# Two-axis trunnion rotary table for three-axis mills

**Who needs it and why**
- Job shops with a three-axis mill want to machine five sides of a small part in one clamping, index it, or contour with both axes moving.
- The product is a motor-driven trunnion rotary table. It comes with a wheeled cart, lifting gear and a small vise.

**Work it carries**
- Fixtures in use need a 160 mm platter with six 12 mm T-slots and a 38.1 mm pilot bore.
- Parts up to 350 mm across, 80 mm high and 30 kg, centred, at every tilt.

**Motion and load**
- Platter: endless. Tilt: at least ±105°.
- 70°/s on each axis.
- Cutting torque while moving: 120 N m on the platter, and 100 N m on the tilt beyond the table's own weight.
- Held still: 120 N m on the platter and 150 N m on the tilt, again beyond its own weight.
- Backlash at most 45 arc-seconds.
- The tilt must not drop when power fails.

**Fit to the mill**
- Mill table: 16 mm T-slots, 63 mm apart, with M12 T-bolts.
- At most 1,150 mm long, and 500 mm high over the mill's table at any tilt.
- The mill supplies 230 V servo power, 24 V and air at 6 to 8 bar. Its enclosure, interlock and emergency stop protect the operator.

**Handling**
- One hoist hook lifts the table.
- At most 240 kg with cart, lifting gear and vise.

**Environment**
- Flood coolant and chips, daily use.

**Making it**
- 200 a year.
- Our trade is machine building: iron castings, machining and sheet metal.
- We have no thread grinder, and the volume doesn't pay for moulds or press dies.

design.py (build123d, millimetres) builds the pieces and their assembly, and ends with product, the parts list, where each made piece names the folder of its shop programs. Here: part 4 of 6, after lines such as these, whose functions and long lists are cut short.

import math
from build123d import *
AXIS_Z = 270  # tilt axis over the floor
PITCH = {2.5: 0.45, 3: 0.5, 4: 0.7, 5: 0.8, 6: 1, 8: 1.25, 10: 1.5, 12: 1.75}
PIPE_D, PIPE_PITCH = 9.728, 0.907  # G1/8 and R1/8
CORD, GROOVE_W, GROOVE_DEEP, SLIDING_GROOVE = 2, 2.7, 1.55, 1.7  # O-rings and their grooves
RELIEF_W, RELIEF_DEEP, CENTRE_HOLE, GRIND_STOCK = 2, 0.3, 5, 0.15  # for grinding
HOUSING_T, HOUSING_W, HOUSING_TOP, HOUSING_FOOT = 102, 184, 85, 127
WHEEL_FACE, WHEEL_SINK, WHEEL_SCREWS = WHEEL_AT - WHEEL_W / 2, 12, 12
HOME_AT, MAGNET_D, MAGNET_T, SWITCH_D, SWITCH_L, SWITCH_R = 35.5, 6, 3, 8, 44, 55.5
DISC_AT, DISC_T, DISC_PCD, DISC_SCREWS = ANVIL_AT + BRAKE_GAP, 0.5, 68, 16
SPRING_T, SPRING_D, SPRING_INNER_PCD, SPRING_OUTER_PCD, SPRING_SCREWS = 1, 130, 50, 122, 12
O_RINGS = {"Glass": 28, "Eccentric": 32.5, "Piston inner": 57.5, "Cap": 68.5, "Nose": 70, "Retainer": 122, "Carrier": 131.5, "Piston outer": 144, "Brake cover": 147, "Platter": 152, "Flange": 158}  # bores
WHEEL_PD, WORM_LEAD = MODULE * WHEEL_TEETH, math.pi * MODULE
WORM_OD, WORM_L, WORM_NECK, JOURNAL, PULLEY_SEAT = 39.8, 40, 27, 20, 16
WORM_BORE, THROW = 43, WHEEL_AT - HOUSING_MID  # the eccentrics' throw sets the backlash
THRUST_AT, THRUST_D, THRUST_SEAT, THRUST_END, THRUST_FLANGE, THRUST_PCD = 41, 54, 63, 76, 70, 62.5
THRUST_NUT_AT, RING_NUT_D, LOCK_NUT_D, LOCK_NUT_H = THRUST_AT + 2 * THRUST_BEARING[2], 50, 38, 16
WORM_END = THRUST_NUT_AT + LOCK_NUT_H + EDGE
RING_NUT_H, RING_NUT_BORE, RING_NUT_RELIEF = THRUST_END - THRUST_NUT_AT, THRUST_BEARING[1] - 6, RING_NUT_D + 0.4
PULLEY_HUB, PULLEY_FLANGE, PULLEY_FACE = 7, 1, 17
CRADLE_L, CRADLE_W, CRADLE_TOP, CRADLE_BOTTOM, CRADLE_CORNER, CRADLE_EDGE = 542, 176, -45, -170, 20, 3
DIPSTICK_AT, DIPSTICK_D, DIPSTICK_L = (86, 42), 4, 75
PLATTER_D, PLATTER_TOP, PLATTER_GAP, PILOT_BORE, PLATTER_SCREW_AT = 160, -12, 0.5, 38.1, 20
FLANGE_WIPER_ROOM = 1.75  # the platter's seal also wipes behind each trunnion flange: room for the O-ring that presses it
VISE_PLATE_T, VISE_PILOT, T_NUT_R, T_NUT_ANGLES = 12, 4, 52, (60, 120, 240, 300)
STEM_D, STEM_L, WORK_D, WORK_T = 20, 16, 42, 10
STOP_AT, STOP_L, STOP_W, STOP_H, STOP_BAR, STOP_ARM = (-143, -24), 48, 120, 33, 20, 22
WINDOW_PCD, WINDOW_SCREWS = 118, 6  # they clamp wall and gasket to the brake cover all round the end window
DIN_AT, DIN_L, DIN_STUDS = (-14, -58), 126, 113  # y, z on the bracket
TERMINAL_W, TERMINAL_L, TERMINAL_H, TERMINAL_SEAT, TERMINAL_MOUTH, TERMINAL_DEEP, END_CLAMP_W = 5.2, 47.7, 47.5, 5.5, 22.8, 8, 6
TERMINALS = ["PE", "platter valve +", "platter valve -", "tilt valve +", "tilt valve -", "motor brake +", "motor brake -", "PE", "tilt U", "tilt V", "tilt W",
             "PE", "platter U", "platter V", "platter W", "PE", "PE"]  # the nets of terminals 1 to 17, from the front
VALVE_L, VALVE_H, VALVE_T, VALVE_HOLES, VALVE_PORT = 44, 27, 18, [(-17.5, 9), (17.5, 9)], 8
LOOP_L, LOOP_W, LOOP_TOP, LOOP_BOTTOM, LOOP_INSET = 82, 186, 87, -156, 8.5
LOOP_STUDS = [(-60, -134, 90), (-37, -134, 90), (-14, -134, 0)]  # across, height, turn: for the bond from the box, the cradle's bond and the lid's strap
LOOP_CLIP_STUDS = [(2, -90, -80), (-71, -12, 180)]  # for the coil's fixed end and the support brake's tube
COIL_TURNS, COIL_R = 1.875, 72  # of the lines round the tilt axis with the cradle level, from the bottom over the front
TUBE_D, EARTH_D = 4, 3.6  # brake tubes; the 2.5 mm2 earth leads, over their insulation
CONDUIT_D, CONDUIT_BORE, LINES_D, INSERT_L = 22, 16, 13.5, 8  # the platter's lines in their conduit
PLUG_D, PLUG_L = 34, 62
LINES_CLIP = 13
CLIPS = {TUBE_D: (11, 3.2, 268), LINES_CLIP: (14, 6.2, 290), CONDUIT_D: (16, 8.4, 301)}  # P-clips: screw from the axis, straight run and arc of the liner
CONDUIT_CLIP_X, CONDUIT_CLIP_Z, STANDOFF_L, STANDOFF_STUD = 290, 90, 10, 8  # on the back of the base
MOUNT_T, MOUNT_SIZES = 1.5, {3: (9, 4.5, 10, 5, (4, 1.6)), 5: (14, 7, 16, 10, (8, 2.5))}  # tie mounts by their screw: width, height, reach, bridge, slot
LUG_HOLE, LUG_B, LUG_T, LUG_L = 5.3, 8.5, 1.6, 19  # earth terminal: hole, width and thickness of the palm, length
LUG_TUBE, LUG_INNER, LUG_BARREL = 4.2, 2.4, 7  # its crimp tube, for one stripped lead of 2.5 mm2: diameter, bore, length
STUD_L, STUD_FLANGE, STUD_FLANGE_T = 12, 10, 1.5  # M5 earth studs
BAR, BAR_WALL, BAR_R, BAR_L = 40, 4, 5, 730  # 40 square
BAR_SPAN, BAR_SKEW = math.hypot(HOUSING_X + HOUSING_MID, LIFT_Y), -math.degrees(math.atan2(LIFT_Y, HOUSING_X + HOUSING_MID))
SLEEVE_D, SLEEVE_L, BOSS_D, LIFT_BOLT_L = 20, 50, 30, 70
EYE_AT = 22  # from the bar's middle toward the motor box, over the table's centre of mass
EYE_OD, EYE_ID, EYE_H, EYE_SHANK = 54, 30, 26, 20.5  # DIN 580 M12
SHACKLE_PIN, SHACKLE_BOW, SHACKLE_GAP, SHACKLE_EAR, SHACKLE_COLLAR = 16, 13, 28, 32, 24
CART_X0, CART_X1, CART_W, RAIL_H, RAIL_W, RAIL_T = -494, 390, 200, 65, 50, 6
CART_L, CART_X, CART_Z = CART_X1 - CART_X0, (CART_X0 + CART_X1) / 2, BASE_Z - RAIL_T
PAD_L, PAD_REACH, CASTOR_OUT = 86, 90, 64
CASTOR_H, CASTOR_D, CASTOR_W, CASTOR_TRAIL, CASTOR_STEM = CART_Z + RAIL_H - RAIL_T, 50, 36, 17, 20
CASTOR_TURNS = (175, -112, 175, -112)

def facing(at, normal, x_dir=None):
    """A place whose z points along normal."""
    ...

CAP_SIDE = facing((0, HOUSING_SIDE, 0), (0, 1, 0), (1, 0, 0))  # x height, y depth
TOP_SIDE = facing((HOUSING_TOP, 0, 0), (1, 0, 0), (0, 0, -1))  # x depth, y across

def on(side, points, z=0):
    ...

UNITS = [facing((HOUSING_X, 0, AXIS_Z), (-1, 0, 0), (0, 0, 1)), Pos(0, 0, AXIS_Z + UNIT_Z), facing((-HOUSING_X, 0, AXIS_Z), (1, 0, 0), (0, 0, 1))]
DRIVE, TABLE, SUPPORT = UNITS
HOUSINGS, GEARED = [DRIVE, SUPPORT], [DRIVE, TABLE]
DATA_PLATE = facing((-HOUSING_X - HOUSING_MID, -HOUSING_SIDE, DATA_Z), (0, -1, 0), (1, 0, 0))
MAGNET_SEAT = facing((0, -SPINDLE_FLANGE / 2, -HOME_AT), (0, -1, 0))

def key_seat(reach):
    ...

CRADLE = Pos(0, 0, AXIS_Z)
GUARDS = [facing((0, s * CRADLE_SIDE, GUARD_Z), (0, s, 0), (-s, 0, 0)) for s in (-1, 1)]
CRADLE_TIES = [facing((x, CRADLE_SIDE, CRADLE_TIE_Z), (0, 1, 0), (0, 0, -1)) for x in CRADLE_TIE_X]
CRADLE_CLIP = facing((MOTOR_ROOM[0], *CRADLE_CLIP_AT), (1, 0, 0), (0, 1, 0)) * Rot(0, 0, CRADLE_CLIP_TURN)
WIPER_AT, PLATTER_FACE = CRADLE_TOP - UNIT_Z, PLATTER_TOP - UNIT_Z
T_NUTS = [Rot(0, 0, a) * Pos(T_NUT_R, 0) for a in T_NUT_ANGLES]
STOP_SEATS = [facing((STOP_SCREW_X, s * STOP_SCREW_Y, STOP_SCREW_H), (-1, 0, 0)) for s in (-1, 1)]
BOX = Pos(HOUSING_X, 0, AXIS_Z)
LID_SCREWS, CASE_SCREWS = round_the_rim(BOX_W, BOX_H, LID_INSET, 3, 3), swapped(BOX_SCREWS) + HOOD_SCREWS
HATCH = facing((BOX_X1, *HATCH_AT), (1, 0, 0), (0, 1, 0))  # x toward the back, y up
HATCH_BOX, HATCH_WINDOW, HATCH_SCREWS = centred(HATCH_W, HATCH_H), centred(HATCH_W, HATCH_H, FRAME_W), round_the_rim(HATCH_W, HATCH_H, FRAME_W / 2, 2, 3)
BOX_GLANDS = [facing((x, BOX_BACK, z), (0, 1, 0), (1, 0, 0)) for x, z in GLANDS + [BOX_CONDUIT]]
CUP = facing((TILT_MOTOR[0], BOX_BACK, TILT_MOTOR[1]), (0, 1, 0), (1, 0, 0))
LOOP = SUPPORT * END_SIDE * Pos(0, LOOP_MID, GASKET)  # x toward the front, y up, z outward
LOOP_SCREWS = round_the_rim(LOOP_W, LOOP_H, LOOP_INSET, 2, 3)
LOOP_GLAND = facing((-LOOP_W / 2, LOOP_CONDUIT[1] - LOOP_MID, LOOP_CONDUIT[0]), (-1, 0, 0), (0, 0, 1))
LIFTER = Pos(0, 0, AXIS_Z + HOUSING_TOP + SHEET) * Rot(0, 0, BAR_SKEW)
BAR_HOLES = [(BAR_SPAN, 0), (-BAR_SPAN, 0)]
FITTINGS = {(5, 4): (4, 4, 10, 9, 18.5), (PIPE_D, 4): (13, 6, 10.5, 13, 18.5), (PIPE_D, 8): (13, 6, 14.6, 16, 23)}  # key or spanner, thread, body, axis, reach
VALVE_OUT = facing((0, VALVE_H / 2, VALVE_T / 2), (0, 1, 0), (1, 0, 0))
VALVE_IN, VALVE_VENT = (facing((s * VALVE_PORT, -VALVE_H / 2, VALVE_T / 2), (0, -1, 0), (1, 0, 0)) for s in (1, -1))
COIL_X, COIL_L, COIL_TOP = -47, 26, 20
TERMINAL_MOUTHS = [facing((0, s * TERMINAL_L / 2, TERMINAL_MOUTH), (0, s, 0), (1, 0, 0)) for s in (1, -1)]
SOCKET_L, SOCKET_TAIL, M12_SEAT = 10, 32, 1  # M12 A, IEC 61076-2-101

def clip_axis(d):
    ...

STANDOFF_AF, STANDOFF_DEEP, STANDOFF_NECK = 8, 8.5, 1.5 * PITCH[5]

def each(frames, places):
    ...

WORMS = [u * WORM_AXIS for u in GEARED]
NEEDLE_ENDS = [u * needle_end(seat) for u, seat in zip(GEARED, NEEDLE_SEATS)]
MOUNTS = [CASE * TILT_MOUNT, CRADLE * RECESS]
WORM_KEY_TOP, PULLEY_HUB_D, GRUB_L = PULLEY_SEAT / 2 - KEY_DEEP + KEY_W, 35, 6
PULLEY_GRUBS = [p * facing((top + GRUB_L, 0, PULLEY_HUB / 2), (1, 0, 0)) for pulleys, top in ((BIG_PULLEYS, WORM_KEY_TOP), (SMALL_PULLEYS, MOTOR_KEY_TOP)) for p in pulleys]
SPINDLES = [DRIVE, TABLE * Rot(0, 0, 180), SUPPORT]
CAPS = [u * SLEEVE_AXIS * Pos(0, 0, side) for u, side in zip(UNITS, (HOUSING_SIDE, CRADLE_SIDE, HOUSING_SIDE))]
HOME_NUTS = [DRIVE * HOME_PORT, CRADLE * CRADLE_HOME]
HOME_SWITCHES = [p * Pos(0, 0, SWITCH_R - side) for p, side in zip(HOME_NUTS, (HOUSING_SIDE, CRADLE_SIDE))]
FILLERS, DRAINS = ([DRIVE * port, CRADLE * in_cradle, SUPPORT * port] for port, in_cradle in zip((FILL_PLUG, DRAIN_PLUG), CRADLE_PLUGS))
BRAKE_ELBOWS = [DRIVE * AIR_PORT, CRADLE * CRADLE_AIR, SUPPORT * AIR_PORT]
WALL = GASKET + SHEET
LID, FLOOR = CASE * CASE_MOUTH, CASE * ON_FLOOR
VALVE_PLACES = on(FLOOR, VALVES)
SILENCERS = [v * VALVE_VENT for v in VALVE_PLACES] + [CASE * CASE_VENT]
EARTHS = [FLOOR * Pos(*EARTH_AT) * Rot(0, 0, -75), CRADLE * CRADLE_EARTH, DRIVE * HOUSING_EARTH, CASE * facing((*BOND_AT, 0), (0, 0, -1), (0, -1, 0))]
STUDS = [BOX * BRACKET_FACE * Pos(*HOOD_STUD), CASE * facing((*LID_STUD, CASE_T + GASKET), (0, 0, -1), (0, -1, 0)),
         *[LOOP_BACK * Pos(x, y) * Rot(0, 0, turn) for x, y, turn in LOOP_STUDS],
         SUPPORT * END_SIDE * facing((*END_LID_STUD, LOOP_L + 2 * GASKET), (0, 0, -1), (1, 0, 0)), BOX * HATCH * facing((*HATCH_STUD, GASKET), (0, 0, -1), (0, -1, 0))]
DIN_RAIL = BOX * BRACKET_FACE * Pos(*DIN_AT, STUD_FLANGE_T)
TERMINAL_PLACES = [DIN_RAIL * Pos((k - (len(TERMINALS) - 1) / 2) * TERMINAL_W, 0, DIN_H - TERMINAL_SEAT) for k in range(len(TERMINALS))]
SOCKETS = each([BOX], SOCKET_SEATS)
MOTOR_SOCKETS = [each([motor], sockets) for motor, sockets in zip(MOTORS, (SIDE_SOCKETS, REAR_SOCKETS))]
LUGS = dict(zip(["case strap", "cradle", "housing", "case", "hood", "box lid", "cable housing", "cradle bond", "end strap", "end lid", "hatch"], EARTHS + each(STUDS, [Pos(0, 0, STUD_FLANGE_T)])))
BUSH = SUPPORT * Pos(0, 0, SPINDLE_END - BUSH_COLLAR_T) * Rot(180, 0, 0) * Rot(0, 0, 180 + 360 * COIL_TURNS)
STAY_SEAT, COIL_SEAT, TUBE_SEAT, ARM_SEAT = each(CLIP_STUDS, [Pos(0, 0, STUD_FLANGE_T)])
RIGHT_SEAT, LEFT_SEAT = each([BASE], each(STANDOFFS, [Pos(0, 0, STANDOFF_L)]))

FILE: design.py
CLIP_SEATS = {CONDUIT_D: [RIGHT_SEAT, STAY_SEAT, LEFT_SEAT], LINES_CLIP: [COIL_SEAT, ARM_SEAT, CRADLE * CRADLE_CLIP], TUBE_D: [TUBE_SEAT]}
CLIP_PLACES = {d: each(seats, [Pos(-CLIPS[d][0], 0)]) for d, seats in CLIP_SEATS.items()}
VALVE_SEATS = each(VALVE_PLACES, on(Location(), VALVE_HOLES, VALVE_T))
TIE_MOUNTS = [seat * Rot(0, 0, turn) for seat, turn in zip(VALVE_SEATS[1:], (-90, 90, -90))] + each([CRADLE], CRADLE_TIES)
END_LID_SEATS, PARKING_TURNS = on(LOOP, LOOP_SCREWS, LOOP_L + WALL), {4: -90, 0: 90}  # the parked bundle is tied to mounts under two of the lowest screws
PARKING_MOUNTS = [END_LID_SEATS[k] * Rot(0, 0, turn) for k, turn in PARKING_TURNS.items()]
WIPERS = [(TABLE * Pos(0, 0, WIPER_AT), GROOVE_DEEP), *[(h, FLANGE_WIPER_ROOM) for h in HOUSINGS]]
CABLE_GLANDS, EMC_GLANDS = each([BOX], BOX_GLANDS[:3]), each([BOX], BOX_GLANDS[3:-1])
CONDUIT_GLANDS = [BOX * BOX_GLANDS[-1], LOOP * LOOP_GLAND]
VISE_PLATE, STOP = CRADLE * Pos(0, 0, PLATTER_TOP), CRADLE * Pos(*STOP_AT, CRADLE_TOP)
VISE = VISE_PLATE * Pos(0, 0, VISE_PLATE_T)
JAWS = [VISE * Rot(0, 0, turn) * Pos(0, -STEM_D / 2) for turn in (0, 180)]
PADS = [Pos(CART_X + i * (CART_L - PAD_L) / 2, j * CART_W / 2, CART_Z + RAIL_H) * Rot(0, 0, 90 + 90 * j) * Rot(180, 0, 0) for j in (-1, 1) for i in (-1, 1)]
CASTORS = [Pos((p * Pos(0, CASTOR_OUT, RAIL_T)).position) * Rot(0, 0, turn) for p, turn in zip(PADS, CASTOR_TURNS)]
SHACKLE = LIFTER * Pos(EYE_AT, 0, BAR + EYE_H - (EYE_ID - SHACKLE_PIN) / 2) * Rot(0, 0, -BAR_SKEW) * Rot(-18, 0, 0) * Rot(0, 90, 0)
LIFT_BOLTS = on(LIFTER, BAR_HOLES, SLEEVE_L)
PLUG_WAY = (-math.sin(math.radians(40)), -math.cos(math.radians(40)), 0)  # the plugs lie on the cradle
AXIS_PLUGS = [facing((120, -36, AXIS_Z + CRADLE_TOP + PLUG_D / 2), PLUG_WAY, (0, 0, 1)) * Pos(0, -k * PLUG_D, -20 * k) for k in (0, 1)]
AIR_PLUG = facing((59, -69, AXIS_Z + CRADLE_TOP + 7), (-1, -1, 0), (1, -1, 0))


def spot(place, x=0, y=0, z=0):
    return [round(v, 3) for v in (place * Pos(x, y, z)).position]


def way(place, x=0, y=0, z=1):
    return [round(v, 6) for v in (place * Pos(x, y, z)).position - place.position]


def mouth(fitting, d, tube, side=1):
    """Where the tube ends inside a push-in fitting: z along the tube."""
    return fitting * facing((4 * side, 0, FITTINGS[d, tube][3]), (side, 0, 0))


# ---------------------------------------------------------------- parts list
def made(material, finish, *names, **more):
    return {name: {"folder": name.lower().replace(" ", "_"), "material": material, "finish": finish, **more} for name in names}


def standard(size, *names, **more):
    return {name: {"bought": size, **more} for name in names}


def bought(what, material, finish, grams, **threads):
    """grams: by the names of its pieces; the first has the threads."""
    return {name: {"bought": what, "material": material, "finish": finish, "grams": g, **(threads if k == 0 else {})} for k, (name, g) in enumerate(grams.items())}


def thread(d, pitch, length, place=Location(), male=True):
    return {"male": male, "d": d, "pitch": pitch, "from": spot(place), "to": spot(place, z=length)}


def tapped(d, pitch, length, *places):
    return [thread(d, pitch, length, place, False) for place in places or [Location()]]


CLIP_NAMES = {CONDUIT_D: "Conduit clip", LINES_CLIP: "Lines clip", TUBE_D: "Tube clip"}


def pieces():
    black, bright, dark, brushed, raw = "#2c2c30 paint", "stainless steel", "blackened steel", "brushed stainless steel", "#77777c paint"
    pipe_stud = [thread(PIPE_D, PIPE_PITCH, -6)]
    vise = "self-centring vise with right and left lead screw, jaws 80 wide, 14 kN"
    stud, stud_thread = "earthing weld stud M5 x 12 with 10 mm contact flange, A2-50", [thread(5, PITCH[5], STUD_L - 2, Pos(0, 0, 2))]
    terminal, pe_terminal = "rail terminal 2.5 mm2 24 A, 800 V, screw clamps", "protective earth rail terminal 2.5 mm2, screw clamps, with a metal foot on the rail"
    clips = {name: f"P-clip {d} mm, band 12 wide, rubber-lined steel, M5" for d, name in CLIP_NAMES.items()}
    servo = "AC servo motor 80 flange, 0.9 kW, 2000 rpm, 4.3 N m, multi-turn absolute encoder, thermal switch in the winding, encoder socket M12 A 8 pins"
    brake_servo = f"{servo}, spring-applied holding brake 24 V 4 N m, power socket M12 M 5 + PE, 630 V 8 A"
    servo += ", power socket M12 S 3 + PE, 630 V 12 A"
    grub_hole = facing((PULLEY_HUB_D / 2, 0, PULLEY_HUB / 2), (1, 0, 0))
    return {
        **made("cast iron GJL-300", "#4a5058 paint", "Base"),
        **made("cast iron GJL-300", "#46474b paint", "Housing"),
        **made("cast iron GJL-300", "#8d959d paint", "Cradle"),
        **made("aluminium A356", "#3b3b41 paint", "Cradle cover"),
        **made("alloy steel 42CrMo4", "steel", "Spindle", "Platter"),
        **made("nitriding steel 31CrMoV9", "steel", "Tilt worm", "Platter worm", threads=[thread(JOURNAL, 1, THRUST_NUT_AT + RELIEF_W / 2 - WORM_END, Pos(0, 0, WORM_END))]),
        **made("bronze CuAl10", "bronze", "Worm wheel"),
        **made("steel C45", "steel", "Trunnion flange", "Bearing sleeve", "Brake piston", "Vise plate"),
        **made("steel C45", dark, "Locating key", "Bearing retainer", "Seal carrier", "Brake cover", "Needle eccentric", "Bore plug"),
        **made("steel C45", dark, "Thrust eccentric", threads=tapped(RING_NUT_D, 1, -RING_NUT_H, Pos(THROW, 0, THRUST_END))),
        **made("steel C45", dark, "Ring nut", threads=[thread(RING_NUT_D, 1, RING_NUT_H)]),
        **made("spring steel", "steel", "Brake disc", "Spring disc", flexible=True),
        **made("spring steel", "steel", "Support shim", "Cheek shim"),
        **made("mild steel S235", "zinc steel", "Motor plate"),
        **made("steel DC01", black, "Side plate", "Top plate", "Rear plate", "Box lid", "End lid"),
        **made("aluminium 6061-T6", "black anodised", "Belt case"),
        **made("stainless steel 304", brushed, "Box hood", "Box back", "Box floor", "Box frame", "Motor cup", "Motor cup end", "Hatch", "Hatch frame", "Terminal bracket"),
        **made("stainless steel 304", brushed, "Socket bracket", "Coil arm", "Conduit stay"),
        **made("stainless steel 304", brushed, "Worm cap", "Cable housing front", "Cable housing rear", "Cable housing back", "Cable housing frame"),
        **made("aluminium 5052-H32", "aluminium", "Data plate"),
        **made("aluminium 6061-T6", "aluminium", "Stop bracket"),
        **made("PTFE", "white plastic", "Platter seal"),
        **made("acetal (POM)", "white plastic", "Cable bush"),
        **made("rubber NBR", "black rubber", "Side gasket", "Cradle gasket", "Belt case gasket", "Box gasket", "Box end gasket", "Hatch gasket", "Cable housing gasket", "End lid gasket"),
        **made("mild steel S235", raw, "Lifting bar", "Bar sleeve", "Eye boss", "Castor pad"),
        **made("mild steel S235", "#755044 paint", "Cart rail", "Cart end", "Cart cleat"),
        **standard("ISO4762 M3x8", "Tie mount screw"),
        **standard("ISO4762 M3x25", "Valve screw"),
        **standard("ISO4762 M4x10", "Cradle cover screw", finish=dark),
        **standard("ISO4762 M4x16", "Needle eccentric screw"),
        **standard("ISO4762 M4x20", "Thrust eccentric screw"),
        **standard("ISO4762 M5x12", "Retainer screw"),
        **standard("ISO4762 M5x16", "Belt case screw"),
        **standard("ISO4762 M5x20", "Wheel screw"),
        **standard("ISO4762 M6x12", "Key screw"),
        **standard("ISO4762 M6x16", "Motor screw"),
        **standard("ISO4762 M6x20", "Motor plate bolt"),
        **standard("ISO10642 M6x40", "Cheek screw", finish=dark),
        **standard("ISO4762 M8x20", "Flange screw", "Vise plate screw"),
        **standard("ISO4762 M8x30", "Vise screw"),
        **standard("ISO4762 M8x40", "Platter screw"),
        **standard("ISO4762 M10x40", "Housing screw"),
        **standard(f"ISO4762 M12x{LIFT_BOLT_L}", "Lifting bolt", finish=dark),
        **standard("ISO7380 M3x5", "Piston screw"),
        **standard("ISO7380 M3x6", "Data plate screw", finish=bright),
        **standard("ISO7380 M4x6", "Hub screw"),
        **standard("ISO7380 M4x8", "Window screw", finish=bright),
        **standard("ISO7380 M4x10", "Coil arm screw", finish=bright),
        **standard("ISO7380 M4x12", "Brake cover screw"),
        **standard("ISO7380 M5x8", "Brake disc screw"),
        **standard("ISO7380 M5x8", "Side plate screw", "Top plate screw", "Cable clip screw", "Stay screw", finish=bright),
        **standard("ISO7380 M5x10", "Rear plate screw", "Box screw", "Earth screw", "Cable housing screw", "End lid screw", finish=bright),
        **standard("ISO7380 M5x12", "Box lid screw", "Hatch screw", finish=bright),
        **standard(f"ISO4026 M4x{GRUB_L}", "Pulley set screw"),
        **standard("ISO4026 M10x10", "Lifting thread plug", finish=bright),
        **standard("ISO7040 M5", "Earth nut", "Rail nut", "Clip nut"),
        **standard("ISO7040 M10", "Castor nut"),
        **standard("ISO4035 M8x1", "Home switch nut"),
        **standard("ISO7089 M6", "Motor plate washer"),
        **standard("ISO7089 M10", "Castor washer"),
        **standard(f"MAGNET {MAGNET_D}x{MAGNET_T}", "Home magnet"),
        **{f"{name} O-ring": {"bought": f"ORING {bore}x{CORD}", "material": "rubber NBR"} for name, bore in O_RINGS.items()},
        **bought(servo, "aluminium and steel", "black paint", {"Servo motor case": 2800}),
        **bought(servo, "steel C45", "steel", {"Servo motor shaft": 400}),
        **bought(brake_servo, "aluminium and steel", "black paint", {"Brake motor case": 3450}),
        **bought(brake_servo, "steel C45", "steel", {"Brake motor shaft": 450}),
        **bought("deep groove ball bearing 61916, 80 x 110 x 16, 25 kN", "bearing steel 100Cr6", "steel", {"Support bearing outer ring": 175, "Support bearing inner ring": 205}),
        **bought("crossed roller bearing 80 x 120 x 16, split outer ring, preloaded, class P5, 42.1 kN", "bearing steel 100Cr6", "steel", {"Main bearing outer ring": 402, "Main bearing inner ring": 298}),
        **bought("angular contact bearing 7204, 20 x 47 x 14, 40 deg, matched in pairs with light preload", "bearing steel 100Cr6", "steel", {"Thrust bearing outer ring": 50, "Thrust bearing inner ring": 61}),
        **bought("drawn cup needle bearing HK2016, 20 x 26 x 16", "bearing steel 100Cr6", "steel", {"Needle bearing cup": 10.5, "Needle bearing rollers": 8.5}),
        **bought("precision lock nut M20 x 1, 38 x 16, axial locking screws", "steel C45", dark, {"Worm lock nut": 93}, threads=tapped(JOURNAL, 1, LOCK_NUT_H)),
        **bought("rotary shaft seal 90 x 110 x 12, type AS, nbr", "rubber", "black rubber", {"Hub seal": 60}),
        **bought("rotary shaft seal 80 x 100 x 7, type A, nbr", "rubber", "black rubber", {"Brake seal": 32}),
        **bought("rotary shaft seal 40 x 62 x 7, type AS, nbr", "rubber", "black rubber", {"Tail seal": 22}),
        **bought("rotary shaft seal 20 x 30 x 7, type A, nbr", "rubber", "black rubber", {"Worm seal": 6}),
        **bought("timing belt round-tooth 5 mm, 15 wide, endless, 375 long, 75 teeth", "rubber", "black rubber", {"Timing belt": 22}, flexible=True),
        **bought("timing pulley HTD 5M, 22 teeth, 15 mm belt, bore 19, keyway", "steel C45", dark, {"Motor pulley": 115}, threads=tapped(4, PITCH[4], -5, grub_hole)),
        **bought("timing pulley HTD 5M, 44 teeth, 15 mm belt, bore 16, keyway, four holes in the web", "aluminium 6061", "aluminium", {"Worm pulley": 145}, threads=tapped(4, PITCH[4], -7, grub_hole)),
        **bought("parallel key DIN6885 A 5 x 5 x 20, steel C45", "steel C45", "steel", {"Pulley key": 3.7}),
        **bought("hardened dowel pin 8 m6 x 24, steel, ISO 8734", "bearing steel 100Cr6", "steel", {"Housing dowel": 9.4}),
        **bought("hardened dowel pin 8 m6 x 20, steel, ISO 8734", "bearing steel 100Cr6", "steel", {"Cheek dowel": 7.8}),
        **bought("gearbox breather plug R1/8, relief valve opens at 0.2 bar", "mild steel S235", dark, {"Oil plug": 7}, threads=[thread(PIPE_D, PIPE_PITCH, -8)]),
        **bought("gearbox breather plug R1/8 with dipstick, relief valve opens at 0.2 bar", "mild steel S235", dark, {"Dipstick plug": 14}, threads=[thread(PIPE_D, PIPE_PITCH, -8)]),
        **bought("taper screw plug DIN906 R1/8 with magnet, steel, hexagon socket 5", "mild steel S235", "zinc steel", {"Drain plug": 3.8}, threads=[thread(PIPE_D, PIPE_PITCH, -8)]),
        **bought("taper screw plug DIN906 M8x1, steel, hexagon socket 4", "mild steel S235", dark, {"Switch port plug": 2.6}, threads=[thread(SWITCH_D, 1, -8)]),
        **bought("pneumatic blanking plug M5 with captive sealing ring, 16 bar", "brass", "nickel", {"Air port plug": 2}, threads=[thread(5, PITCH[5], -5)]),
        **bought("sight glass disc 32 x 4, toughened", "glass", "clear", {"Sight glass": 8}),
        **bought("Hall proximity sensor M8 x 1, 24 V DC, three flying leads, IP67", "stainless steel 304", bright, {"Home switch": 12}, threads=[thread(SWITCH_D, 1, SWITCH_L - 2)]),
        **bought("solenoid valve 3/2 G1/8, 24 V DC 3 W, 12 bar, surge suppressor, flying leads", "aluminium", "aluminium", {"Brake valve": 110}, threads=tapped(PIPE_D, PIPE_PITCH, -8, VALVE_IN, VALVE_OUT, VALVE_VENT)),
        **bought("sintered silencer G1/8, 12 bar", "sintered bronze", "bronze", {"Silencer": 7}, threads=pipe_stud),
        **bought("push-in banjo elbow M5, 4 mm tube, hexagon socket 4, 16 bar", "brass", "nickel", {"Brake elbow": 12}, threads=[thread(5, PITCH[5], -4)]),
        **bought("push-in elbow G1/8, 4 mm tube, swivelling, 16 bar", "brass", "nickel", {"Outlet elbow": 18}, threads=pipe_stud),
        **bought("push-in elbow G1/8, 8 mm tube, swivelling, 16 bar", "brass", "nickel", {"Supply elbow": 28}, threads=pipe_stud),
        **bought("push-in branch tee G1/8, 4 mm tube, swivelling, 16 bar", "brass", "nickel", {"Outlet tee": 24}, threads=pipe_stud),
        **bought("push-in branch tee G1/8, 8 mm tube, swivelling, 16 bar", "brass", "nickel", {"Supply tee": 38}, threads=pipe_stud),
        **bought("air coupler plug, 8 mm hose, 16 bar", "steel", "zinc steel", {"Air plug": 22}),
        **{f"{name} {part}": {"bought": clips[name], "material": material, "finish": finish, "grams": g, "flexible": True}  # a 0.8 mm strap, sprung round the lines
           for part, material, finish, grams in (("band", "zinc steel", "zinc steel", (8.2, 5.8, 3.4)), ("liner", "rubber", "black rubber", (2.3, 1.4, 0.6))) for name, g in zip(clips, grams)},
        **bought(f"male-female hexagon standoff M5 x {STANDOFF_L} + {STANDOFF_STUD}, 8 across flats, brass", "brass", "nickel", {"Clip standoff": 4.6},
                 threads=[thread(5, PITCH[5], STANDOFF_NECK - STANDOFF_STUD, Pos(0, 0, -STANDOFF_NECK)), *tapped(5, PITCH[5], -STANDOFF_DEEP, Pos(0, 0, STANDOFF_L))]),
        **bought("screw-on cable tie mount, M3, for ties to 3.6 wide", "pa6", "white plastic", {"Tie mount": 0.4}),
        **bought("screw-on cable tie mount, M5, for ties to 7.6 wide", "pa6", "black plastic", {"Parking mount": 1.3}),
        **bought(f"top-hat rail 35 x 7.5, EN 60715, {DIN_L} long, punched", "zinc steel", "zinc steel", {"DIN rail": 39}),
        **bought(terminal, "PA6-GF30 V0", "grey plastic", {"Rail terminal": 3.3}),
        **bought(terminal, "brass", "tin", {"Rail terminal bar": 4}),
        **bought(pe_terminal, "PA6-GF30 V0", "#9bc53d plastic", {"PE terminal": 3.3}),
        **bought(pe_terminal, "brass", "tin", {"PE terminal bar": 10}),
        **bought("end clamp for 35 mm rail, 6 wide, with screw", "PA6-GF30 V0", "grey plastic", {"End clamp": 8}),
        **bought("circular connector M12 A, 8 pins, screened, panel, rear mount, with cable clamp to 9 mm, 30 V, 2 A", "brass", "nickel", {"Feedback socket": 38},
                 threads=[thread(16, 1.5, SOCKET_L), *tapped(12, 1, SOCKET_L - M12_SEAT, Pos(0, 0, M12_SEAT))]),
        **bought("gland locknut M16 x 1.5", "brass", "nickel", {"Feedback socket nut": 2.8}, threads=tapped(16, 1.5, 3)),
        **bought("bare ring terminal 2.5 mm2, M5", "copper, tinned", "tin", {"Earth terminal": 1.4}),
        **bought(stud, "stainless steel 304", bright, {"Earth stud": 2.5}, threads=stud_thread),
        **bought(stud, "stainless steel 304", bright, {"Rail stud": 2.5}, threads=stud_thread),
        **bought(stud, "stainless steel 304", bright, {"Clip stud": 2.5}, threads=stud_thread),
        **bought("brass cable gland M20 x 1.5, cable 7 to 13 mm, IP68", "brass", "nickel", {"Cable gland": 47}, threads=[thread(20, 1.5, -7)]),
        **bought("brass EMC cable gland M20 x 1.5 with screen contact spring, cable 7 to 13 mm, IP68", "brass", "nickel", {"EMC gland": 47}, threads=[thread(20, 1.5, -7)]),
        **bought("gland locknut M20 x 1.5", "brass", "nickel", {"Cable gland nut": 3.6}, threads=tapped(20, 1.5, 3)),
        **bought(f"liquid-tight conduit gland M32 x 1.5, for conduit {CONDUIT_BORE} x {CONDUIT_D}, IP68", "brass", "nickel", {"Conduit gland": 115}, threads=[thread(32, 1.5, -8)]),
        **bought("gland locknut M32 x 1.5", "brass", "nickel", {"Conduit gland nut": 12}, threads=tapped(32, 1.5, 5)),
        **bought("slit sealing insert for M32 gland, six holes", "rubber NBR", "black rubber", {"Conduit insert": 2.4}),
        **bought("slit sealing insert for M32 gland, five holes", "rubber NBR", "black rubber", {"Bush insert": 2.6}),
        **bought("circular cable plug, shell 20, 17 poles, 250 V 13 A", "aluminium", "#d9d9d2 paint", {"Axis plug": 95}),
        **bought("socket head screw M6 x 50, threaded to the head, 12.9", "steel", dark, {"Stop screw": 11}, threads=[thread(6, PITCH[6], -50)]),
        **bought("T-slot nut DIN508 M8 x 12", "steel C45", dark, {"T-nut": 24}, threads=tapped(8, PITCH[8], 14)),
        **bought(vise, "steel", "#3f4232 paint", {"Vise body": 1350}),
        **bought(vise, "steel", "steel", {"Vise jaw": 640, "Vise spindle": 140}),
        **bought("turned blank", "aluminium 6061-T6", "aluminium", {"Workpiece": 51}, prop=True),
        **bought("eye bolt DIN580 M12, 340 kg, steel C15E, zinc-plated", "steel", "zinc steel", {"Eye bolt": 163}, threads=[thread(12, PITCH[12], -EYE_SHANK)]),
        **bought("shackle 13 mm, 2 t", "steel", "#55565a paint", {"Shackle bow": 210}, threads=tapped(SHACKLE_PIN, 2, SHACKLE_BOW, Pos(0, 0, SHACKLE_GAP / 2))),
        **bought("screw pin of the shackle, 16 mm", "steel", "#55565a paint", {"Shackle pin": 105}, threads=[thread(SHACKLE_PIN, 2, SHACKLE_BOW + 6, Pos(0, 0, SHACKLE_GAP / 2))]),
        **bought("low machine castor 50 x 36, stem M10 x 20, 100 kg", "zinc steel", "zinc steel", {"Castor head": 70, "Castor fork": 120}, threads=[thread(10, PITCH[10], CASTOR_STEM)]),
        **bought("low machine castor 50 x 36, stem M10 x 20, 100 kg", "cast iron", "cast iron", {"Castor wheel": 370}),
    }


# ---------------------------------------------------------------- bodies, joins and order of assembly
def named(k, *kinds):
    """The copies in unit k. Each unit has one of a kind, or the count in (kind, count)."""
    counted = [kind if isinstance(kind, tuple) else (kind, 1) for kind in kinds]
    return [f"{name}-{k * count + n + 1}" for name, count in counted for n in range(count)]


def bearing_rings(k):
    """Outer and inner ring of the bearing in unit k."""
    kind, n = ("Main", k) if UNITS[k] in GEARED else ("Support", 0)
    return named(n, f"{kind} bearing outer ring", f"{kind} bearing inner ring")


def turning_parts(k):
    geared = named(k, "Worm wheel", ("Wheel screw", WHEEL_SCREWS), "Home magnet") if UNITS[k] in GEARED else []
    return named(k, "Spindle", "Nose O-ring", "Brake disc", ("Brake disc screw", DISC_SCREWS)) + bearing_rings(k)[1:] + geared


def joint(name, carrier, place, kind="hinge", **more):
    """Moves the body of that name about or along the place's z."""
    return {"name": name, "type": kind, "on": carrier, "moves": name, "at": spot(place), "axis": way(place), **more}


def put(copies, place=None, travel=0, **more):
    """The copies come in along the place's z, from below it if travel is negative."""
    step = {"put": [copies] if isinstance(copies, str) else copies, **more}
    return {**step, "from": way(place, z=math.copysign(1, travel)), "travel": abs(travel)} if place else step


def reach_in(copies, *path):
    """The copies go in round a corner; path: their way out."""
    return put(copies, path=[list(move) for move in path])


def group(name, *steps):
    return {"group": name, "steps": list(steps)}


AXES, CASTINGS, WORM_NAMES, ABOVE = ["tilt", "platter", "support"], ["Housing-1", "Cradle-1", "Housing-2"], ["Tilt worm-1", "Platter worm-1"], Pos(0, 0, 0)
MOTOR_PARTS = [named(0, f"{kind} motor case", f"{kind} motor shaft") for kind in ("Brake", "Servo")]
STUDDED = named(0, "Terminal bracket", "Box lid", *["Cable housing back"] * len(LOOP_STUDS), "End lid", "Hatch")
CLIP_STUDDED = named(0, "Conduit stay", *["Cable housing back"] * len(LOOP_CLIP_STUDS), "Coil arm")
BLOCK_KINDS = ["PE terminal" if net == "PE" else "Rail terminal" for net in TERMINALS]
BLOCKS = [named(BLOCK_KINDS[:k].count(kind), kind, f"{kind} bar") for k, kind in enumerate(BLOCK_KINDS)]


def weld_stud(bond):
    k = list(LUGS).index(bond) - len(EARTHS)
    return put(named(k, "Earth stud"), STUDS[k], 15)


def lug_order(*bonds, travel=15):
    """Each ring terminal, then its screw or nut."""
    steps = []
    for bond in bonds:
        k = list(LUGS).index(bond)
        fastener = named(k, "Earth screw") if k < len(EARTHS) else named(k - len(EARTHS), "Earth nut")
        steps += [put(copy, LUGS[bond], travel) for copy in named(k, "Earth terminal") + fastener]
    return steps


def clip_parts(d, k):
    return named(k, f"{CLIP_NAMES[d]} band", f"{CLIP_NAMES[d]} liner")


def clip_order(d, k, fastener, travel=15):
    return [put(copies, CLIP_SEATS[d][k], travel) for copies in (clip_parts(d, k), fastener)]


def rail_order():
    """The blocks slide onto the rail from its back end, and the end clamps close the row."""
    return group("terminal rail", put("DIN rail-1"), *[put(block, DIN_RAIL * Rot(0, 90, 0), DIN_L) for block in ["End clamp-1", *BLOCKS, "End clamp-2"]])

def spindle_unit_order(k):
    """Builds the group "<axis> unit", after the groups that go into it."""
    u, name = UNITS[k], AXES[k]

    def fit(kind, place=None, travel=0):
        return put(named(k, kind), place, travel)

    groups, worm, wheel, carrier, outside = [], [], [], [], []
    sleeve = [put("Bearing sleeve-1", u, 60)] * (u is SUPPORT)
    if u in GEARED:
        w, needle = WORMS[k], NEEDLE_ENDS[k]
        groups = [
            group(f"{name} thrust end", fit("Thrust eccentric"), *[put(named(2 * k + n, "Thrust bearing outer ring", "Thrust bearing inner ring"), w, 45) for n in (0, 1)], fit("Ring nut", w, 15)),
            group(f"{name} needle end", fit("Needle eccentric"), put(named(k, "Needle bearing cup", "Needle bearing rollers"), needle, -25), fit("Worm seal", needle, 15),
                  fit("Eccentric O-ring", needle, -25)),
        ]
        worm = [put(WORM_NAMES[k], path=[way(w, z=WORM_L), way(w, z=HOUSING_W)], lead=round(WORM_LEAD, 4), at=spot(w)),  # screwed into the wheel's throat
                put(f"@{name} thrust end", w, 60), fit(("Thrust eccentric screw", 4), w, 45), fit("Worm lock nut", w, 30),
                put(f"@{name} needle end", needle, 70), fit(("Needle eccentric screw", 4), needle, 55), fit("Pulley key", w * key_seat(0), 6)]
        wheel = [fit("Home magnet", SPINDLES[k] * MAGNET_SEAT, 10), fit("Worm wheel", u, -70), fit(("Wheel screw", WHEEL_SCREWS), u, -75)]
        outside = [fit("Home switch", HOME_NUTS[k], 45), fit("Home switch nut", HOME_NUTS[k], 20)]
    if u is TABLE:
        groups.append(group("platter", put("Platter-1"), put("Platter O-ring-1", u, -40), put("Platter seal-1", u, -40)))
        groups.append(group("seal carrier", put("Seal carrier-1"), put("Brake seal-1", u, 15), put("Carrier O-ring-1", u, 15)))
        carrier = [put("@seal carrier", u, -55)]
        nose = [put("@platter", u, 170), put(named(0, ("Platter screw", 6)), u, 80)]
        filler = put("Dipstick plug-1", FILLERS[k], DIPSTICK_L + 10)
    else:
        groups.append(group(f"{name} flange", put(named(k // 2, "Trunnion flange")), put(named(k // 2, "Cheek dowel"), u, 20),
                            *[put(named(1 + k // 2, kind), u, -25) for kind in ("Platter O-ring", "Platter seal")]))
        nose = [put(f"@{name} flange", u, 40)] + [put(named(k // 2, kind), u, 40) for kind in (("Flange screw", 6), "Flange O-ring", "Cheek shim")]
        filler = put(named(k // 2, "Oil plug"), FILLERS[k], 15)
    return groups + [
        group(f"{name} retainer", fit("Bearing retainer"), fit("Hub seal", u, -20), fit("Retainer O-ring", u, -15)),
        group(f"{name} spindle", fit("Spindle"), fit("Nose O-ring", u, 10), *wheel),
        group(f"{name} piston", fit("Brake piston"), fit("Piston outer O-ring", u, -15), fit("Piston inner O-ring", u, -15), fit("Spring disc", u, 15), fit(("Piston screw", SPRING_SCREWS), u, 20)),
        group(f"{name} brake", fit("Brake cover"), fit("Tail seal", u, -15), fit("Brake cover O-ring", u, 20), put(f"@{name} piston", u, 20), fit(("Hub screw", SPRING_SCREWS), u, 20)),
        group(f"{name} unit", put(CASTINGS[k]), *sleeve, put(bearing_rings(k), u, 60), put(f"@{name} retainer", u, 40),
              fit(("Retainer screw", 8), u, 40), put(f"@{name} spindle", u, -110), *nose, *worm, *carrier, fit("Brake disc", u, -45), fit(("Brake disc screw", DISC_SCREWS), u, -55),
              put(f"@{name} brake", u, -45), fit(("Brake cover screw", 12), u, -30), *outside,
              fit("Drain plug", DRAINS[k], 15), filler, put(f"@{name} cap", CAPS[k], 15)),
    ]


def motor_order(k):
    """The group of motor k; then the steps that fit it and its belt."""
    mount = MOUNTS[k]
    return [
        group(f"{AXES[k]} motor", put(MOTOR_PARTS[k]), put(named(k, "Motor plate"), mount, 50), put(named(k, ("Motor screw", 4)), mount, -200),
              put(named(k, "Motor pulley"), mount, 35), put(named(2 + k, "Pulley set screw"), PULLEY_GRUBS[2 + k], 10)),
        put(f"@{AXES[k]} motor", mount, 240), put(named(k, ("Motor plate washer", 3)), mount, 40), put(named(k, ("Motor plate bolt", 3)), mount, 65),
        put(f"@{AXES[k]} pulley", mount, 45), put(named(k, "Timing belt"), in_place="wound"),  # the endless belt is slipped on with the motor plate slack
    ]


def order():
    front, back = each([CRADLE], GUARDS)
    loop_bonds = ["cable housing", "cradle bond", "end strap"]
    steps = [group(f"{AXES[k]} cap", put(named(k, "Worm cap")), put(named(k, "Cap O-ring"), CAPS[k], -10)) for k in range(3)]
    steps += [group(f"{AXES[k]} pulley", put(named(k, "Worm pulley")), put(named(k, "Pulley set screw"), PULLEY_GRUBS[k], 30)) for k in range(2)]
    steps += [step for k in range(3) for step in spindle_unit_order(k)]
    tilt_motor, *tilt_drive = motor_order(0)
    platter_motor, *platter_drive = motor_order(1)
    plates = [step for k, h in enumerate(HOUSINGS) for side, kinds in ((CAP_SIDE, ("Glass O-ring", "Sight glass", "Side plate", ("Side plate screw", 8))), (TOP_SIDE, ("Top plate", ("Top plate screw", 4))))
              for step in (put(named(k, kind), h * side, 20) for kind in kinds)]
    return steps + [
        tilt_motor, platter_motor,
        group("trunnion", put("@platter unit"), put("Air port plug-1", ABOVE, -25), put("Brake elbow-2", back, 30),
              put("@tilt unit", DRIVE, -20), put(named(0, ("Cheek screw", 6)), DRIVE, 50), put("@support unit", SUPPORT, -20), put(named(1, ("Cheek screw", 6)), SUPPORT, 50)),
        *[group(f"valve {k + 1}", put(named(k, "Brake valve")), put(named(k, "Silencer"), SILENCERS[k], 15), put(supply, v * VALVE_IN, 15), put(outlet, v * VALVE_OUT, 15))
          for k, (v, supply, outlet) in enumerate(zip(VALVE_PLACES, ("Supply elbow-1", "Supply tee-1"), ("Outlet tee-1", "Outlet elbow-1")))],
        group("belt case", put("Belt case-1"), put("Silencer-3", SILENCERS[2], 15), put("@valve 1", LID, 45), put("@valve 2", LID, 45),
              put(named(0, ("Tie mount", 3)), LID, 45), put(named(0, ("Valve screw", 4)), LID, 50), *lug_order("case")),
        group("box lid", put("Box lid-1"), weld_stud("box lid"), *lug_order("box lid")),
        group("end lid", put("End lid-1"), weld_stud("end lid"), *lug_order("end lid")),
        group("hatch", put("Hatch-1"), weld_stud("hatch"), *lug_order("hatch")),
        rail_order(),
        group("terminal bracket", put("Terminal bracket-1"), put(named(0, ("Rail stud", 2)), HATCH, 15), weld_stud("hood")),
        group("cable bush", put("Cable bush-1"), put("Bush insert-1", BUSH, -15)),
        group("conduit stay", put("Conduit stay-1"), put("Clip stud-1", STAY_SEAT, 15)),
        group("coil arm", put("Coil arm-1"), put("Clip stud-4", ARM_SEAT, 15)),
        group("box back", put("Box back-1"), put("Motor cup-1", CUP, 20), put("Motor cup end-1", CUP, 20), put("Socket bracket-1", CUP, -20)),
        group("hood", put("Box hood-1"), put("Hatch frame-1", HATCH, -20), put("@box back", ABOVE, -220), put("@terminal bracket", ABOVE, -110), put("Box floor-1", ABOVE, -20), put("Box frame-1", LID, 20),
              put(named(0, ("Cable gland", 3), ("EMC gland", 2), "Conduit gland"), LID, -20), reach_in(named(0, ("Cable gland nut", 3)), (0, -30, 0), (0, 0, -12), (130, 0, 0)),
              reach_in(["Cable gland nut-4", "Cable gland nut-5"], (0, -30, 0), (0, 0, 20), (80, 0, 0)),
              reach_in(named(0, "Conduit gland nut", "Conduit insert"), (0, -30, 0), (0, 0, -20), (130, 0, 0)),
              reach_in("@terminal rail", (12, 0, 0), (0, 0, 55), (-40, 0, 0), (0, -160, 0)), reach_in("Rail nut-1", (55, 0, 0), (0, 20, 0), (30, 0, 0)),
              reach_in("Rail nut-2", (55, 0, 0), (0, -20, 0), (30, 0, 0)), reach_in(named(0, ("Feedback socket", 2)), (0, 11, 0), (0, 0, -30), (0, -30, 0), (80, 0, 0)),
              reach_in(named(0, ("Feedback socket nut", 2)), (0, -15, 0), (0, 0, -15), (80, 0, 0))),
        group("cable housing", put("Cable housing back-1"), *map(weld_stud, loop_bonds), put(["Clip stud-2", "Clip stud-3"], LOOP, 15),
              put("Cable housing front-1", ABOVE, 250), put("Cable housing rear-1", ABOVE, -250), put("Cable housing frame-1", LOOP, 20),
              put("Conduit gland-2", CONDUIT_GLANDS[1], 20), put(named(1, "Conduit gland nut", "Conduit insert"), CONDUIT_GLANDS[1], -20)),
        group("table", put("Base-1"), put(named(0, ("Locating key", 2)), ABOVE, -20), put(named(0, ("Key screw", 2)), ABOVE, -30), put("Data plate-1", DATA_PLATE, 10),
              put(named(0, ("Data plate screw", 2)), DATA_PLATE, 15), put(named(0, ("Housing dowel", 4)), ABOVE, 30), put("Support shim-1", ABOVE, 30),
              put("@conduit stay", ABOVE, 20), put(named(0, ("Stay screw", 2)), ABOVE, 20), put(named(0, ("Clip standoff", 2)), back, 20),
              put("@trunnion", ABOVE, 80), put(named(0, ("Housing screw", 8)), ABOVE, -150),
              *plates, put(["Bore plug-1", "Switch port plug-1"], back, 25), put("Side gasket-1", back, 20), put("Rear plate-1", back, 20), put(named(0, ("Rear plate screw", 6)), back, 20),
              put("Box end gasket-1", DRIVE, -20), put("@hood", DRIVE, -20), reach_in("Brake elbow-1", (40, 0, 0), (0, -140, 0)),
              reach_in("Box screw-1", (40, 0, 0), (0, 0, -30), (0, -60, 0)), reach_in(["Box screw-2", "Box screw-3"], (40, 0, 0), (0, 0, 30), (0, -160, 0)),
              reach_in(named(0, ("Window screw", WINDOW_SCREWS)), (40, 0, 0), (0, 0, -25), (0, -170, 0)),
              put("Belt case gasket-1", LID, 55), put("@belt case", LID, 55), put(named(0, ("Belt case screw", len(CASE_SCREWS))), LID, 65), *tilt_drive,
              *lug_order("hood", "case strap", "housing"),
              put("Cable housing gasket-1", LOOP, 20), put("@cable housing", LOOP, 20), put(named(0, ("Cable housing screw", 4)) + ["Brake elbow-3"], LOOP, 20),
              put(named(1, ("Window screw", WINDOW_SCREWS)), LOOP, 20), put("@cable bush", LOOP, 50), put("@coil arm", LOOP, 50), put(named(0, ("Coil arm screw", 2)), LOOP, 50),
              # the platter's lines are threaded from the cradle toward the box, and clipped while the motor room is still empty
              put(["Tie mount-4", "Tie mount-5"], back, 20), put(named(0, ("Tie mount screw", 2)), back, 20),
              *[reach_in(copies, (30, 0, 0), (0, 0, -40), (0, 120, 0)) for copies in (clip_parts(LINES_CLIP, 2), "Cable clip screw-3")],
              *clip_order(LINES_CLIP, 1, "Clip nut-4", LOOP_L), *clip_order(LINES_CLIP, 0, "Clip nut-2", LOOP_L), *clip_order(TUBE_D, 0, "Clip nut-3", LOOP_L),
              *lug_order("cradle"), *lug_order(*loop_bonds, travel=LOOP_L),
              *clip_order(CONDUIT_D, 2, "Cable clip screw-2"), *clip_order(CONDUIT_D, 1, "Clip nut-1"), *clip_order(CONDUIT_D, 0, "Cable clip screw-1"),
              *platter_drive, *[put(named(k, kind), side, 40) for k, side in enumerate((front, back)) for kind in ("Cradle gasket", "Cradle cover", ("Cradle cover screw", 12))],
              put("End lid gasket-1", LOOP, 20), put("@end lid", LOOP, 20), put(named(0, ("Parking mount", 2)), LOOP, 20), put(named(0, ("End lid screw", 10)), LOOP, 20),
              put("Box gasket-1", LID, 20), put("@box lid", LID, 20), put(named(0, ("Box lid screw", 12)), LID, 20),
              put("Hatch gasket-1", HATCH, 20), put("@hatch", HATCH, 20), put(named(0, ("Hatch screw", len(HATCH_SCREWS))), HATCH, 20)),
        group("lifting bar", put("Lifting bar-1"), put(named(0, ("Bar sleeve", 2), "Eye boss"), ABOVE, 60), put("Eye bolt-1", ABOVE, 30), put("Shackle bow-1", ABOVE, 60), put("Shackle pin-1", SHACKLE, -70)),
        group("cart", put(named(0, ("Cart rail", 2))), put(named(0, ("Cart end", 2), "Cart cleat"), ABOVE, 80), put(named(0, ("Castor pad", 4)), ABOVE, 80),
              *[put(named(k, "Castor head", "Castor fork", "Castor wheel"), ABOVE, -100) for k in range(4)], put(named(0, ("Castor washer", 4)), ABOVE, 30), put(named(0, ("Castor nut", 4)), ABOVE, 30)),
        group("stop", put("Stop bracket-1"), put(named(0, ("Stop screw", 2)), STOP_SEATS[0], 85)),
        put("@cart"), put("@table", ABOVE, 100),
        *[put(named(k, "T-nut"), p * Rot(0, 90, 0), 45) for k, p in enumerate(T_NUTS)], put("Vise plate-1", ABOVE, 30), put(named(0, ("Vise plate screw", 4)), ABOVE, 40),
        put(named(0, "Vise body", ("Vise jaw", 2), "Vise spindle"), ABOVE, 30), put(named(0, ("Vise screw", 2)), ABOVE, 80), put("Workpiece-1", ABOVE, 30),
        put(named(0, ("Lifting thread plug", 2)), ABOVE, 20), put("@stop", ABOVE, 60),
        put("@lifting bar", ABOVE, 30), put(named(0, ("Lifting bolt", 2)), ABOVE, 85),
        put("Axis plug-1", ABOVE, 40), put("Axis plug-2", ABOVE, 40), put("Air plug-1", ABOVE, 40),
    ]


# All supplies come from the mill, which fuses them, and whose doors, interlocks and stop button cut them.
# Each axis plug has a power cable (230 V and earth for the motor; screened 24 V pairs for the brake valve and the tilt motor's brake), which ends on the rail,
# and a feedback cable (encoder, the winding's 130 C switch, home switch), which ends in an M12 socket. The air plug feeds both valves.
MOTOR_AMPS, VALVE_AMPS, BRAKE_AMPS, ENCODER_AMPS, SIGNAL_AMPS = 4.8, 0.125, 0.5, 0.15, 0.02
EARTH_WIRE, TUBE, HOSE = "2.5 mm2 flex green-yellow", "PU hose 4x2.5", "black PU hose 8x5"
TOP, BOTTOM = range(2)  # a terminal's mouths: the supply comes from below, the loads leave above
VALVE_TERMINALS, MOTOR_TERMINALS, BRAKE_TERMINALS = [(4, 5), (2, 3)], [(9, 10, 11, 8), (13, 14, 15, 12)], (6, 7)
POWER_PINS, FEEDBACK_PINS = [(1, 2, 3, 4, 5, 6, 7, 8), (1, 2, 3, 4, 7, 8)], range(10, 18)  # of the axis plugs; 9 stays empty between power and signals
HOME_PINS = (8, 7, 6)  # of the M12 socket: 24 V, 0 V and signal
HOME_PLUGS = [facing((345, -131, 281), (1, 0, 0.3)), facing((-20, 96, 150), (0, 0, -1))]


def end(copy, by, place, **more):
    """The lines leave along the place's z."""
    return {"on": copy, "by": by, "at": spot(place), "out": way(place), **more}


def rail_end(side, *numbers):
    """One ferrule to each of these terminals."""
    mouths = {n: TERMINAL_PLACES[n - 1] * TERMINAL_MOUTHS[side] for n in sorted(numbers)}
    middle = mouths[min(numbers)] * Pos((max(numbers) - min(numbers)) * TERMINAL_W / 2, 0)
    return end(BLOCKS[sum(numbers) // len(numbers) - 1][0], "ferrule", middle, row=way(middle, 1, 0, 0), pins={str(n): spot(p) for n, p in mouths.items()})


def lug_end(bond, copy=None, **more):
    """A ring terminal under a screw in that copy, or on its stud."""
    k, barrel = list(LUGS).index(bond), LUGS[bond] * facing((LUG_L - LUG_B / 2, 0, LUG_TUBE / 2), (1, 0, 0))
    return end(copy or f"Earth stud-{k - len(EARTHS) + 1}", "ring M5", barrel, drawn=f"Earth terminal-{k + 1}", row=way(LUGS[bond]), **more)


def tube_end(copy, fitting, d=PIPE_D, side=1):
    """At the fitting's release ring; the tube is cut 14 longer for the part inside."""
    *_, height, reach = FITTINGS[d, TUBE_D]
    return end(copy, "fitting", fitting * facing((side * reach, 0, height), (side, 0, 0)))


def brake_end(k):
    return tube_end(f"Brake elbow-{k + 1}", BRAKE_ELBOWS[k], 5)


def feedback_plug(k, **more):
    return end(f"Feedback socket-{k + 1}", "M12 8", SOCKETS[k] * Pos(0, 0, SOCKET_L), keyed=f"{('yellow', 'blue')[k]} ring on plug and socket", **more)


def inline(place, mate, body="frame"):
    return {"by": "Micro-Fit 3", "at": spot(place), "out": way(place), "mates": mate, "body": body}


def breakout(at, along, **more):
    return {"at": list(at), "along": list(along), **more}


def grip(copy, place, z):
    return {"by": copy, "at": spot(place, z=z), "along": way(place)}


def clip(d, k):
    return {"by": clip_parts(d, k)[1], "at": spot(CLIP_PLACES[d][k], z=clip_axis(d)), "along": way(CLIP_PLACES[d][k], 0, 1, 0)}


def tie(k, d, screw=3):
    """Round lines d across and the bridge of mount k."""
    (name, places), (_, height, reach, *_) = {3: ("Tie mount", TIE_MOUNTS), 5: ("Parking mount", PARKING_MOUNTS)}[screw], MOUNT_SIZES[screw]
    return {"tie": f"{name}-{k + 1}", "at": spot(places[k], reach, 0, height + d / 2), "along": way(places[k], 0, 1, 0)}


def lay(*via, **more):
    """A run: an end or hold, the free length, the points that it is led through, and the next end or hold."""
    return {"via": [list(v) if isinstance(v, tuple) else v for v in via], **more}


def cable(kind, d, start, finish, cores=()):
    """cores: net, pin at the start, pin at the finish, colour, amps."""
    return {"kind": kind, "d": d, "from": start, "to": finish, **({"cores": [[net, str(a), str(b), colour, amps] for net, a, b, colour, amps in cores]} if cores else {})}


def bond(start, finish):
    return ["PE", start, finish, EARTH_WIRE]


def power_cores(k):
    """Net, terminal, colour, mm2 and amps of each core, in the order of the axis plug's pins: the motor's come first, in the order of its own."""
    terminals = MOTOR_TERMINALS[k] + BRAKE_TERMINALS * (k == 0) + VALVE_TERMINALS[k]
    cores = [(colour, 0.75, MOTOR_AMPS) for colour in ("brown", "black", "grey")] + [("green-yellow", 0.75, 0)]
    cores += [(colour, 0.34, BRAKE_AMPS) for colour in ("white", "violet")] * (k == 0) + [(colour, 0.34, VALVE_AMPS) for colour in ("red", "blue")]
    return [(TERMINALS[n - 1], n, *core) for n, core in zip(terminals, cores)]


def core_wires(start, rail, cores, first=1):
    return [[net, f"{start}.{pin}", f"{rail}.{n}", f"{mm2} mm2 {colour}", amps] for pin, (net, n, colour, mm2, amps) in enumerate(cores, first)]


def feedback_cores(k):
    """Net, colour and amps by the pin of the M12 plugs; each two are a twisted pair, and the thermal switch returns by the encoder's 0 V."""
    cores = [("encoder 0V", "white", ENCODER_AMPS), ("encoder 5V", "brown", ENCODER_AMPS)] + [(net, colour, SIGNAL_AMPS) for net, colour in (
        ("data +", "green"), ("data -", "yellow"), ("thermal", "grey"), ("home", "pink"), ("home 0V", "blue"), ("home 24V", "red"))]
    return {pin: (f"{AXES[k]} {net}", colour, amps) for pin, (net, colour, amps) in enumerate(cores, 1)}


def home_cores(k):
    return [(feedback_cores(k)[pin][0], pin, n, colour, SIGNAL_AMPS) for n, (pin, colour) in enumerate(zip(HOME_PINS, ("brown", "blue", "black")), 1)]


def feedback_cables(k):
    """Two cables share the feedback plug; the encoder's screen lies on the shells at both ends."""
    encoder = [(net, pin, pin, colour, amps) for pin, (net, colour, amps) in feedback_cores(k).items() if pin not in HOME_PINS]
    return [cable("6x0.14 twisted-pair screened robot cable", 5, "feedback", "encoder", encoder), cable("3x0.14 robot cable", 3.5, "feedback", "home", home_cores(k))]


def home_lead(k, after, mate, *via):
    """The switch is screwed in with its short leads, and then plugged to its axis's harness."""
    switch = f"Home switch-{k + 1}"
    return {"name": f"{AXES[k].title()} home switch", "after": after,
            "ends": {"switch": end(switch, "lead", HOME_SWITCHES[k] * Pos(0, 0, SWITCH_L), pitch=1.3), "plug": inline(HOME_PLUGS[k] * Rot(180, 0, 0), f"{mate}.home", ("frame", "cradle")[k])},
            "runs": [lay("switch", *via, "plug")], "wires": [[net, f"switch.{n}", f"plug.{n}", f"AWG26 {colour}", amps] for net, _, n, colour, amps in home_cores(k)]}


def strap(name, after, ends, *via):
    """An earth lead between two ends."""
    start, finish = ends
    return {"name": name, "after": after, "ends": ends, "runs": [lay(start, *via, finish)], "wires": [bond(*[f"{key}.{min(e.get('pins', [1]))}" for key, e in ends.items()])]}


def air_line(name, after, kind, d, ends, *via):
    start, finish = ends
    return {"name": name, "after": after, "ends": ends, "runs": [lay(start, *via, finish)], "cables": [cable(kind, d, start, finish)]}


def tilt_motor_lead(after):
    cores = power_cores(0)[:-2]
    return {"name": "Tilt motor", "after": after,
            "ends": {"motor": end("Brake motor case-1", "M12 power 6", MOTOR_SOCKETS[0][1], exit=[1, -0.5, 0], amps=8), "rail": rail_end(TOP, *MOTOR_TERMINALS[0], *BRAKE_TERMINALS)},
            "runs": [lay("motor", 94, "rail", cover="orange sleeve")], "wires": core_wires("motor", "rail", cores)}


def belt_case_loom(after):
    """The tilt's feedback, both valves and the drive housing's bond; it is tied along the valves, well above the belt."""
    coils = [v * facing((COIL_X - COIL_L / 2, -4, VALVE_T / 2), (-1, 0, 0)) for v in VALVE_PLACES]
    return {"name": "Belt case", "after": after,
            "ends": {"feedback": feedback_plug(0), "encoder": end("Brake motor case-1", "M12 8", MOTOR_SOCKETS[0][0], exit=[0, -1, 0], keyed="female"),
                     "home": inline(HOME_PLUGS[0], "Tilt home switch.plug"), "housing": lug_end("housing", "Housing-1"),
                     **{f"{AXES[k]} valve": end(f"Brake valve-{k + 1}", "lead", coil, row=[0, 0, 1], pitch=2) for k, coil in enumerate(coils)},
                     "rail": rail_end(TOP, 1, *VALVE_TERMINALS[0], *VALVE_TERMINALS[1])},
            "holds": {"first tie": tie(0, 6.8), "second tie": tie(2, 7.2), "fork": breakout((511, -92, 289), (0, 1, 0))},
            "runs": [lay("feedback", 125, (463, -75, 300), "encoder"), lay("feedback", 65, "fork"), lay("fork", 75, "rail"),
                     lay("fork", 56, "second tie", cover="braid"), lay("second tie", 100, "first tie", cover="braid"),
                     lay("platter valve", 106, (394, -124, 286), (410, -135, 285), "second tie"), lay("tilt valve", 102, (294, -122, 291), (308, -130, 293), "first tie"),
                     lay("home", 29, "first tie"), lay("housing", 86, (340, -106, 253), (350, -128, 270), "first tie")],
            "wires": [wire for k in range(2) for wire in core_wires(f"{AXES[k]} valve", "rail", power_cores(k)[-2:])] + [bond("rail.1", "housing.1")],
            "cables": feedback_cables(0)}


def coil_points():
    """An even helix from the clip on the cable housing's back to the clip on the arm."""
    (start, _, _), (finish, _, _), steps = clip(LINES_CLIP, 0)["at"], clip(LINES_CLIP, 1)["at"], round(8 * COIL_TURNS)
    return [spot(Pos(start + (finish - start) * n / steps, 0, AXIS_Z) * Rot(-45 * n, 0, 0), z=-COIL_R) for n in range(1, steps)]
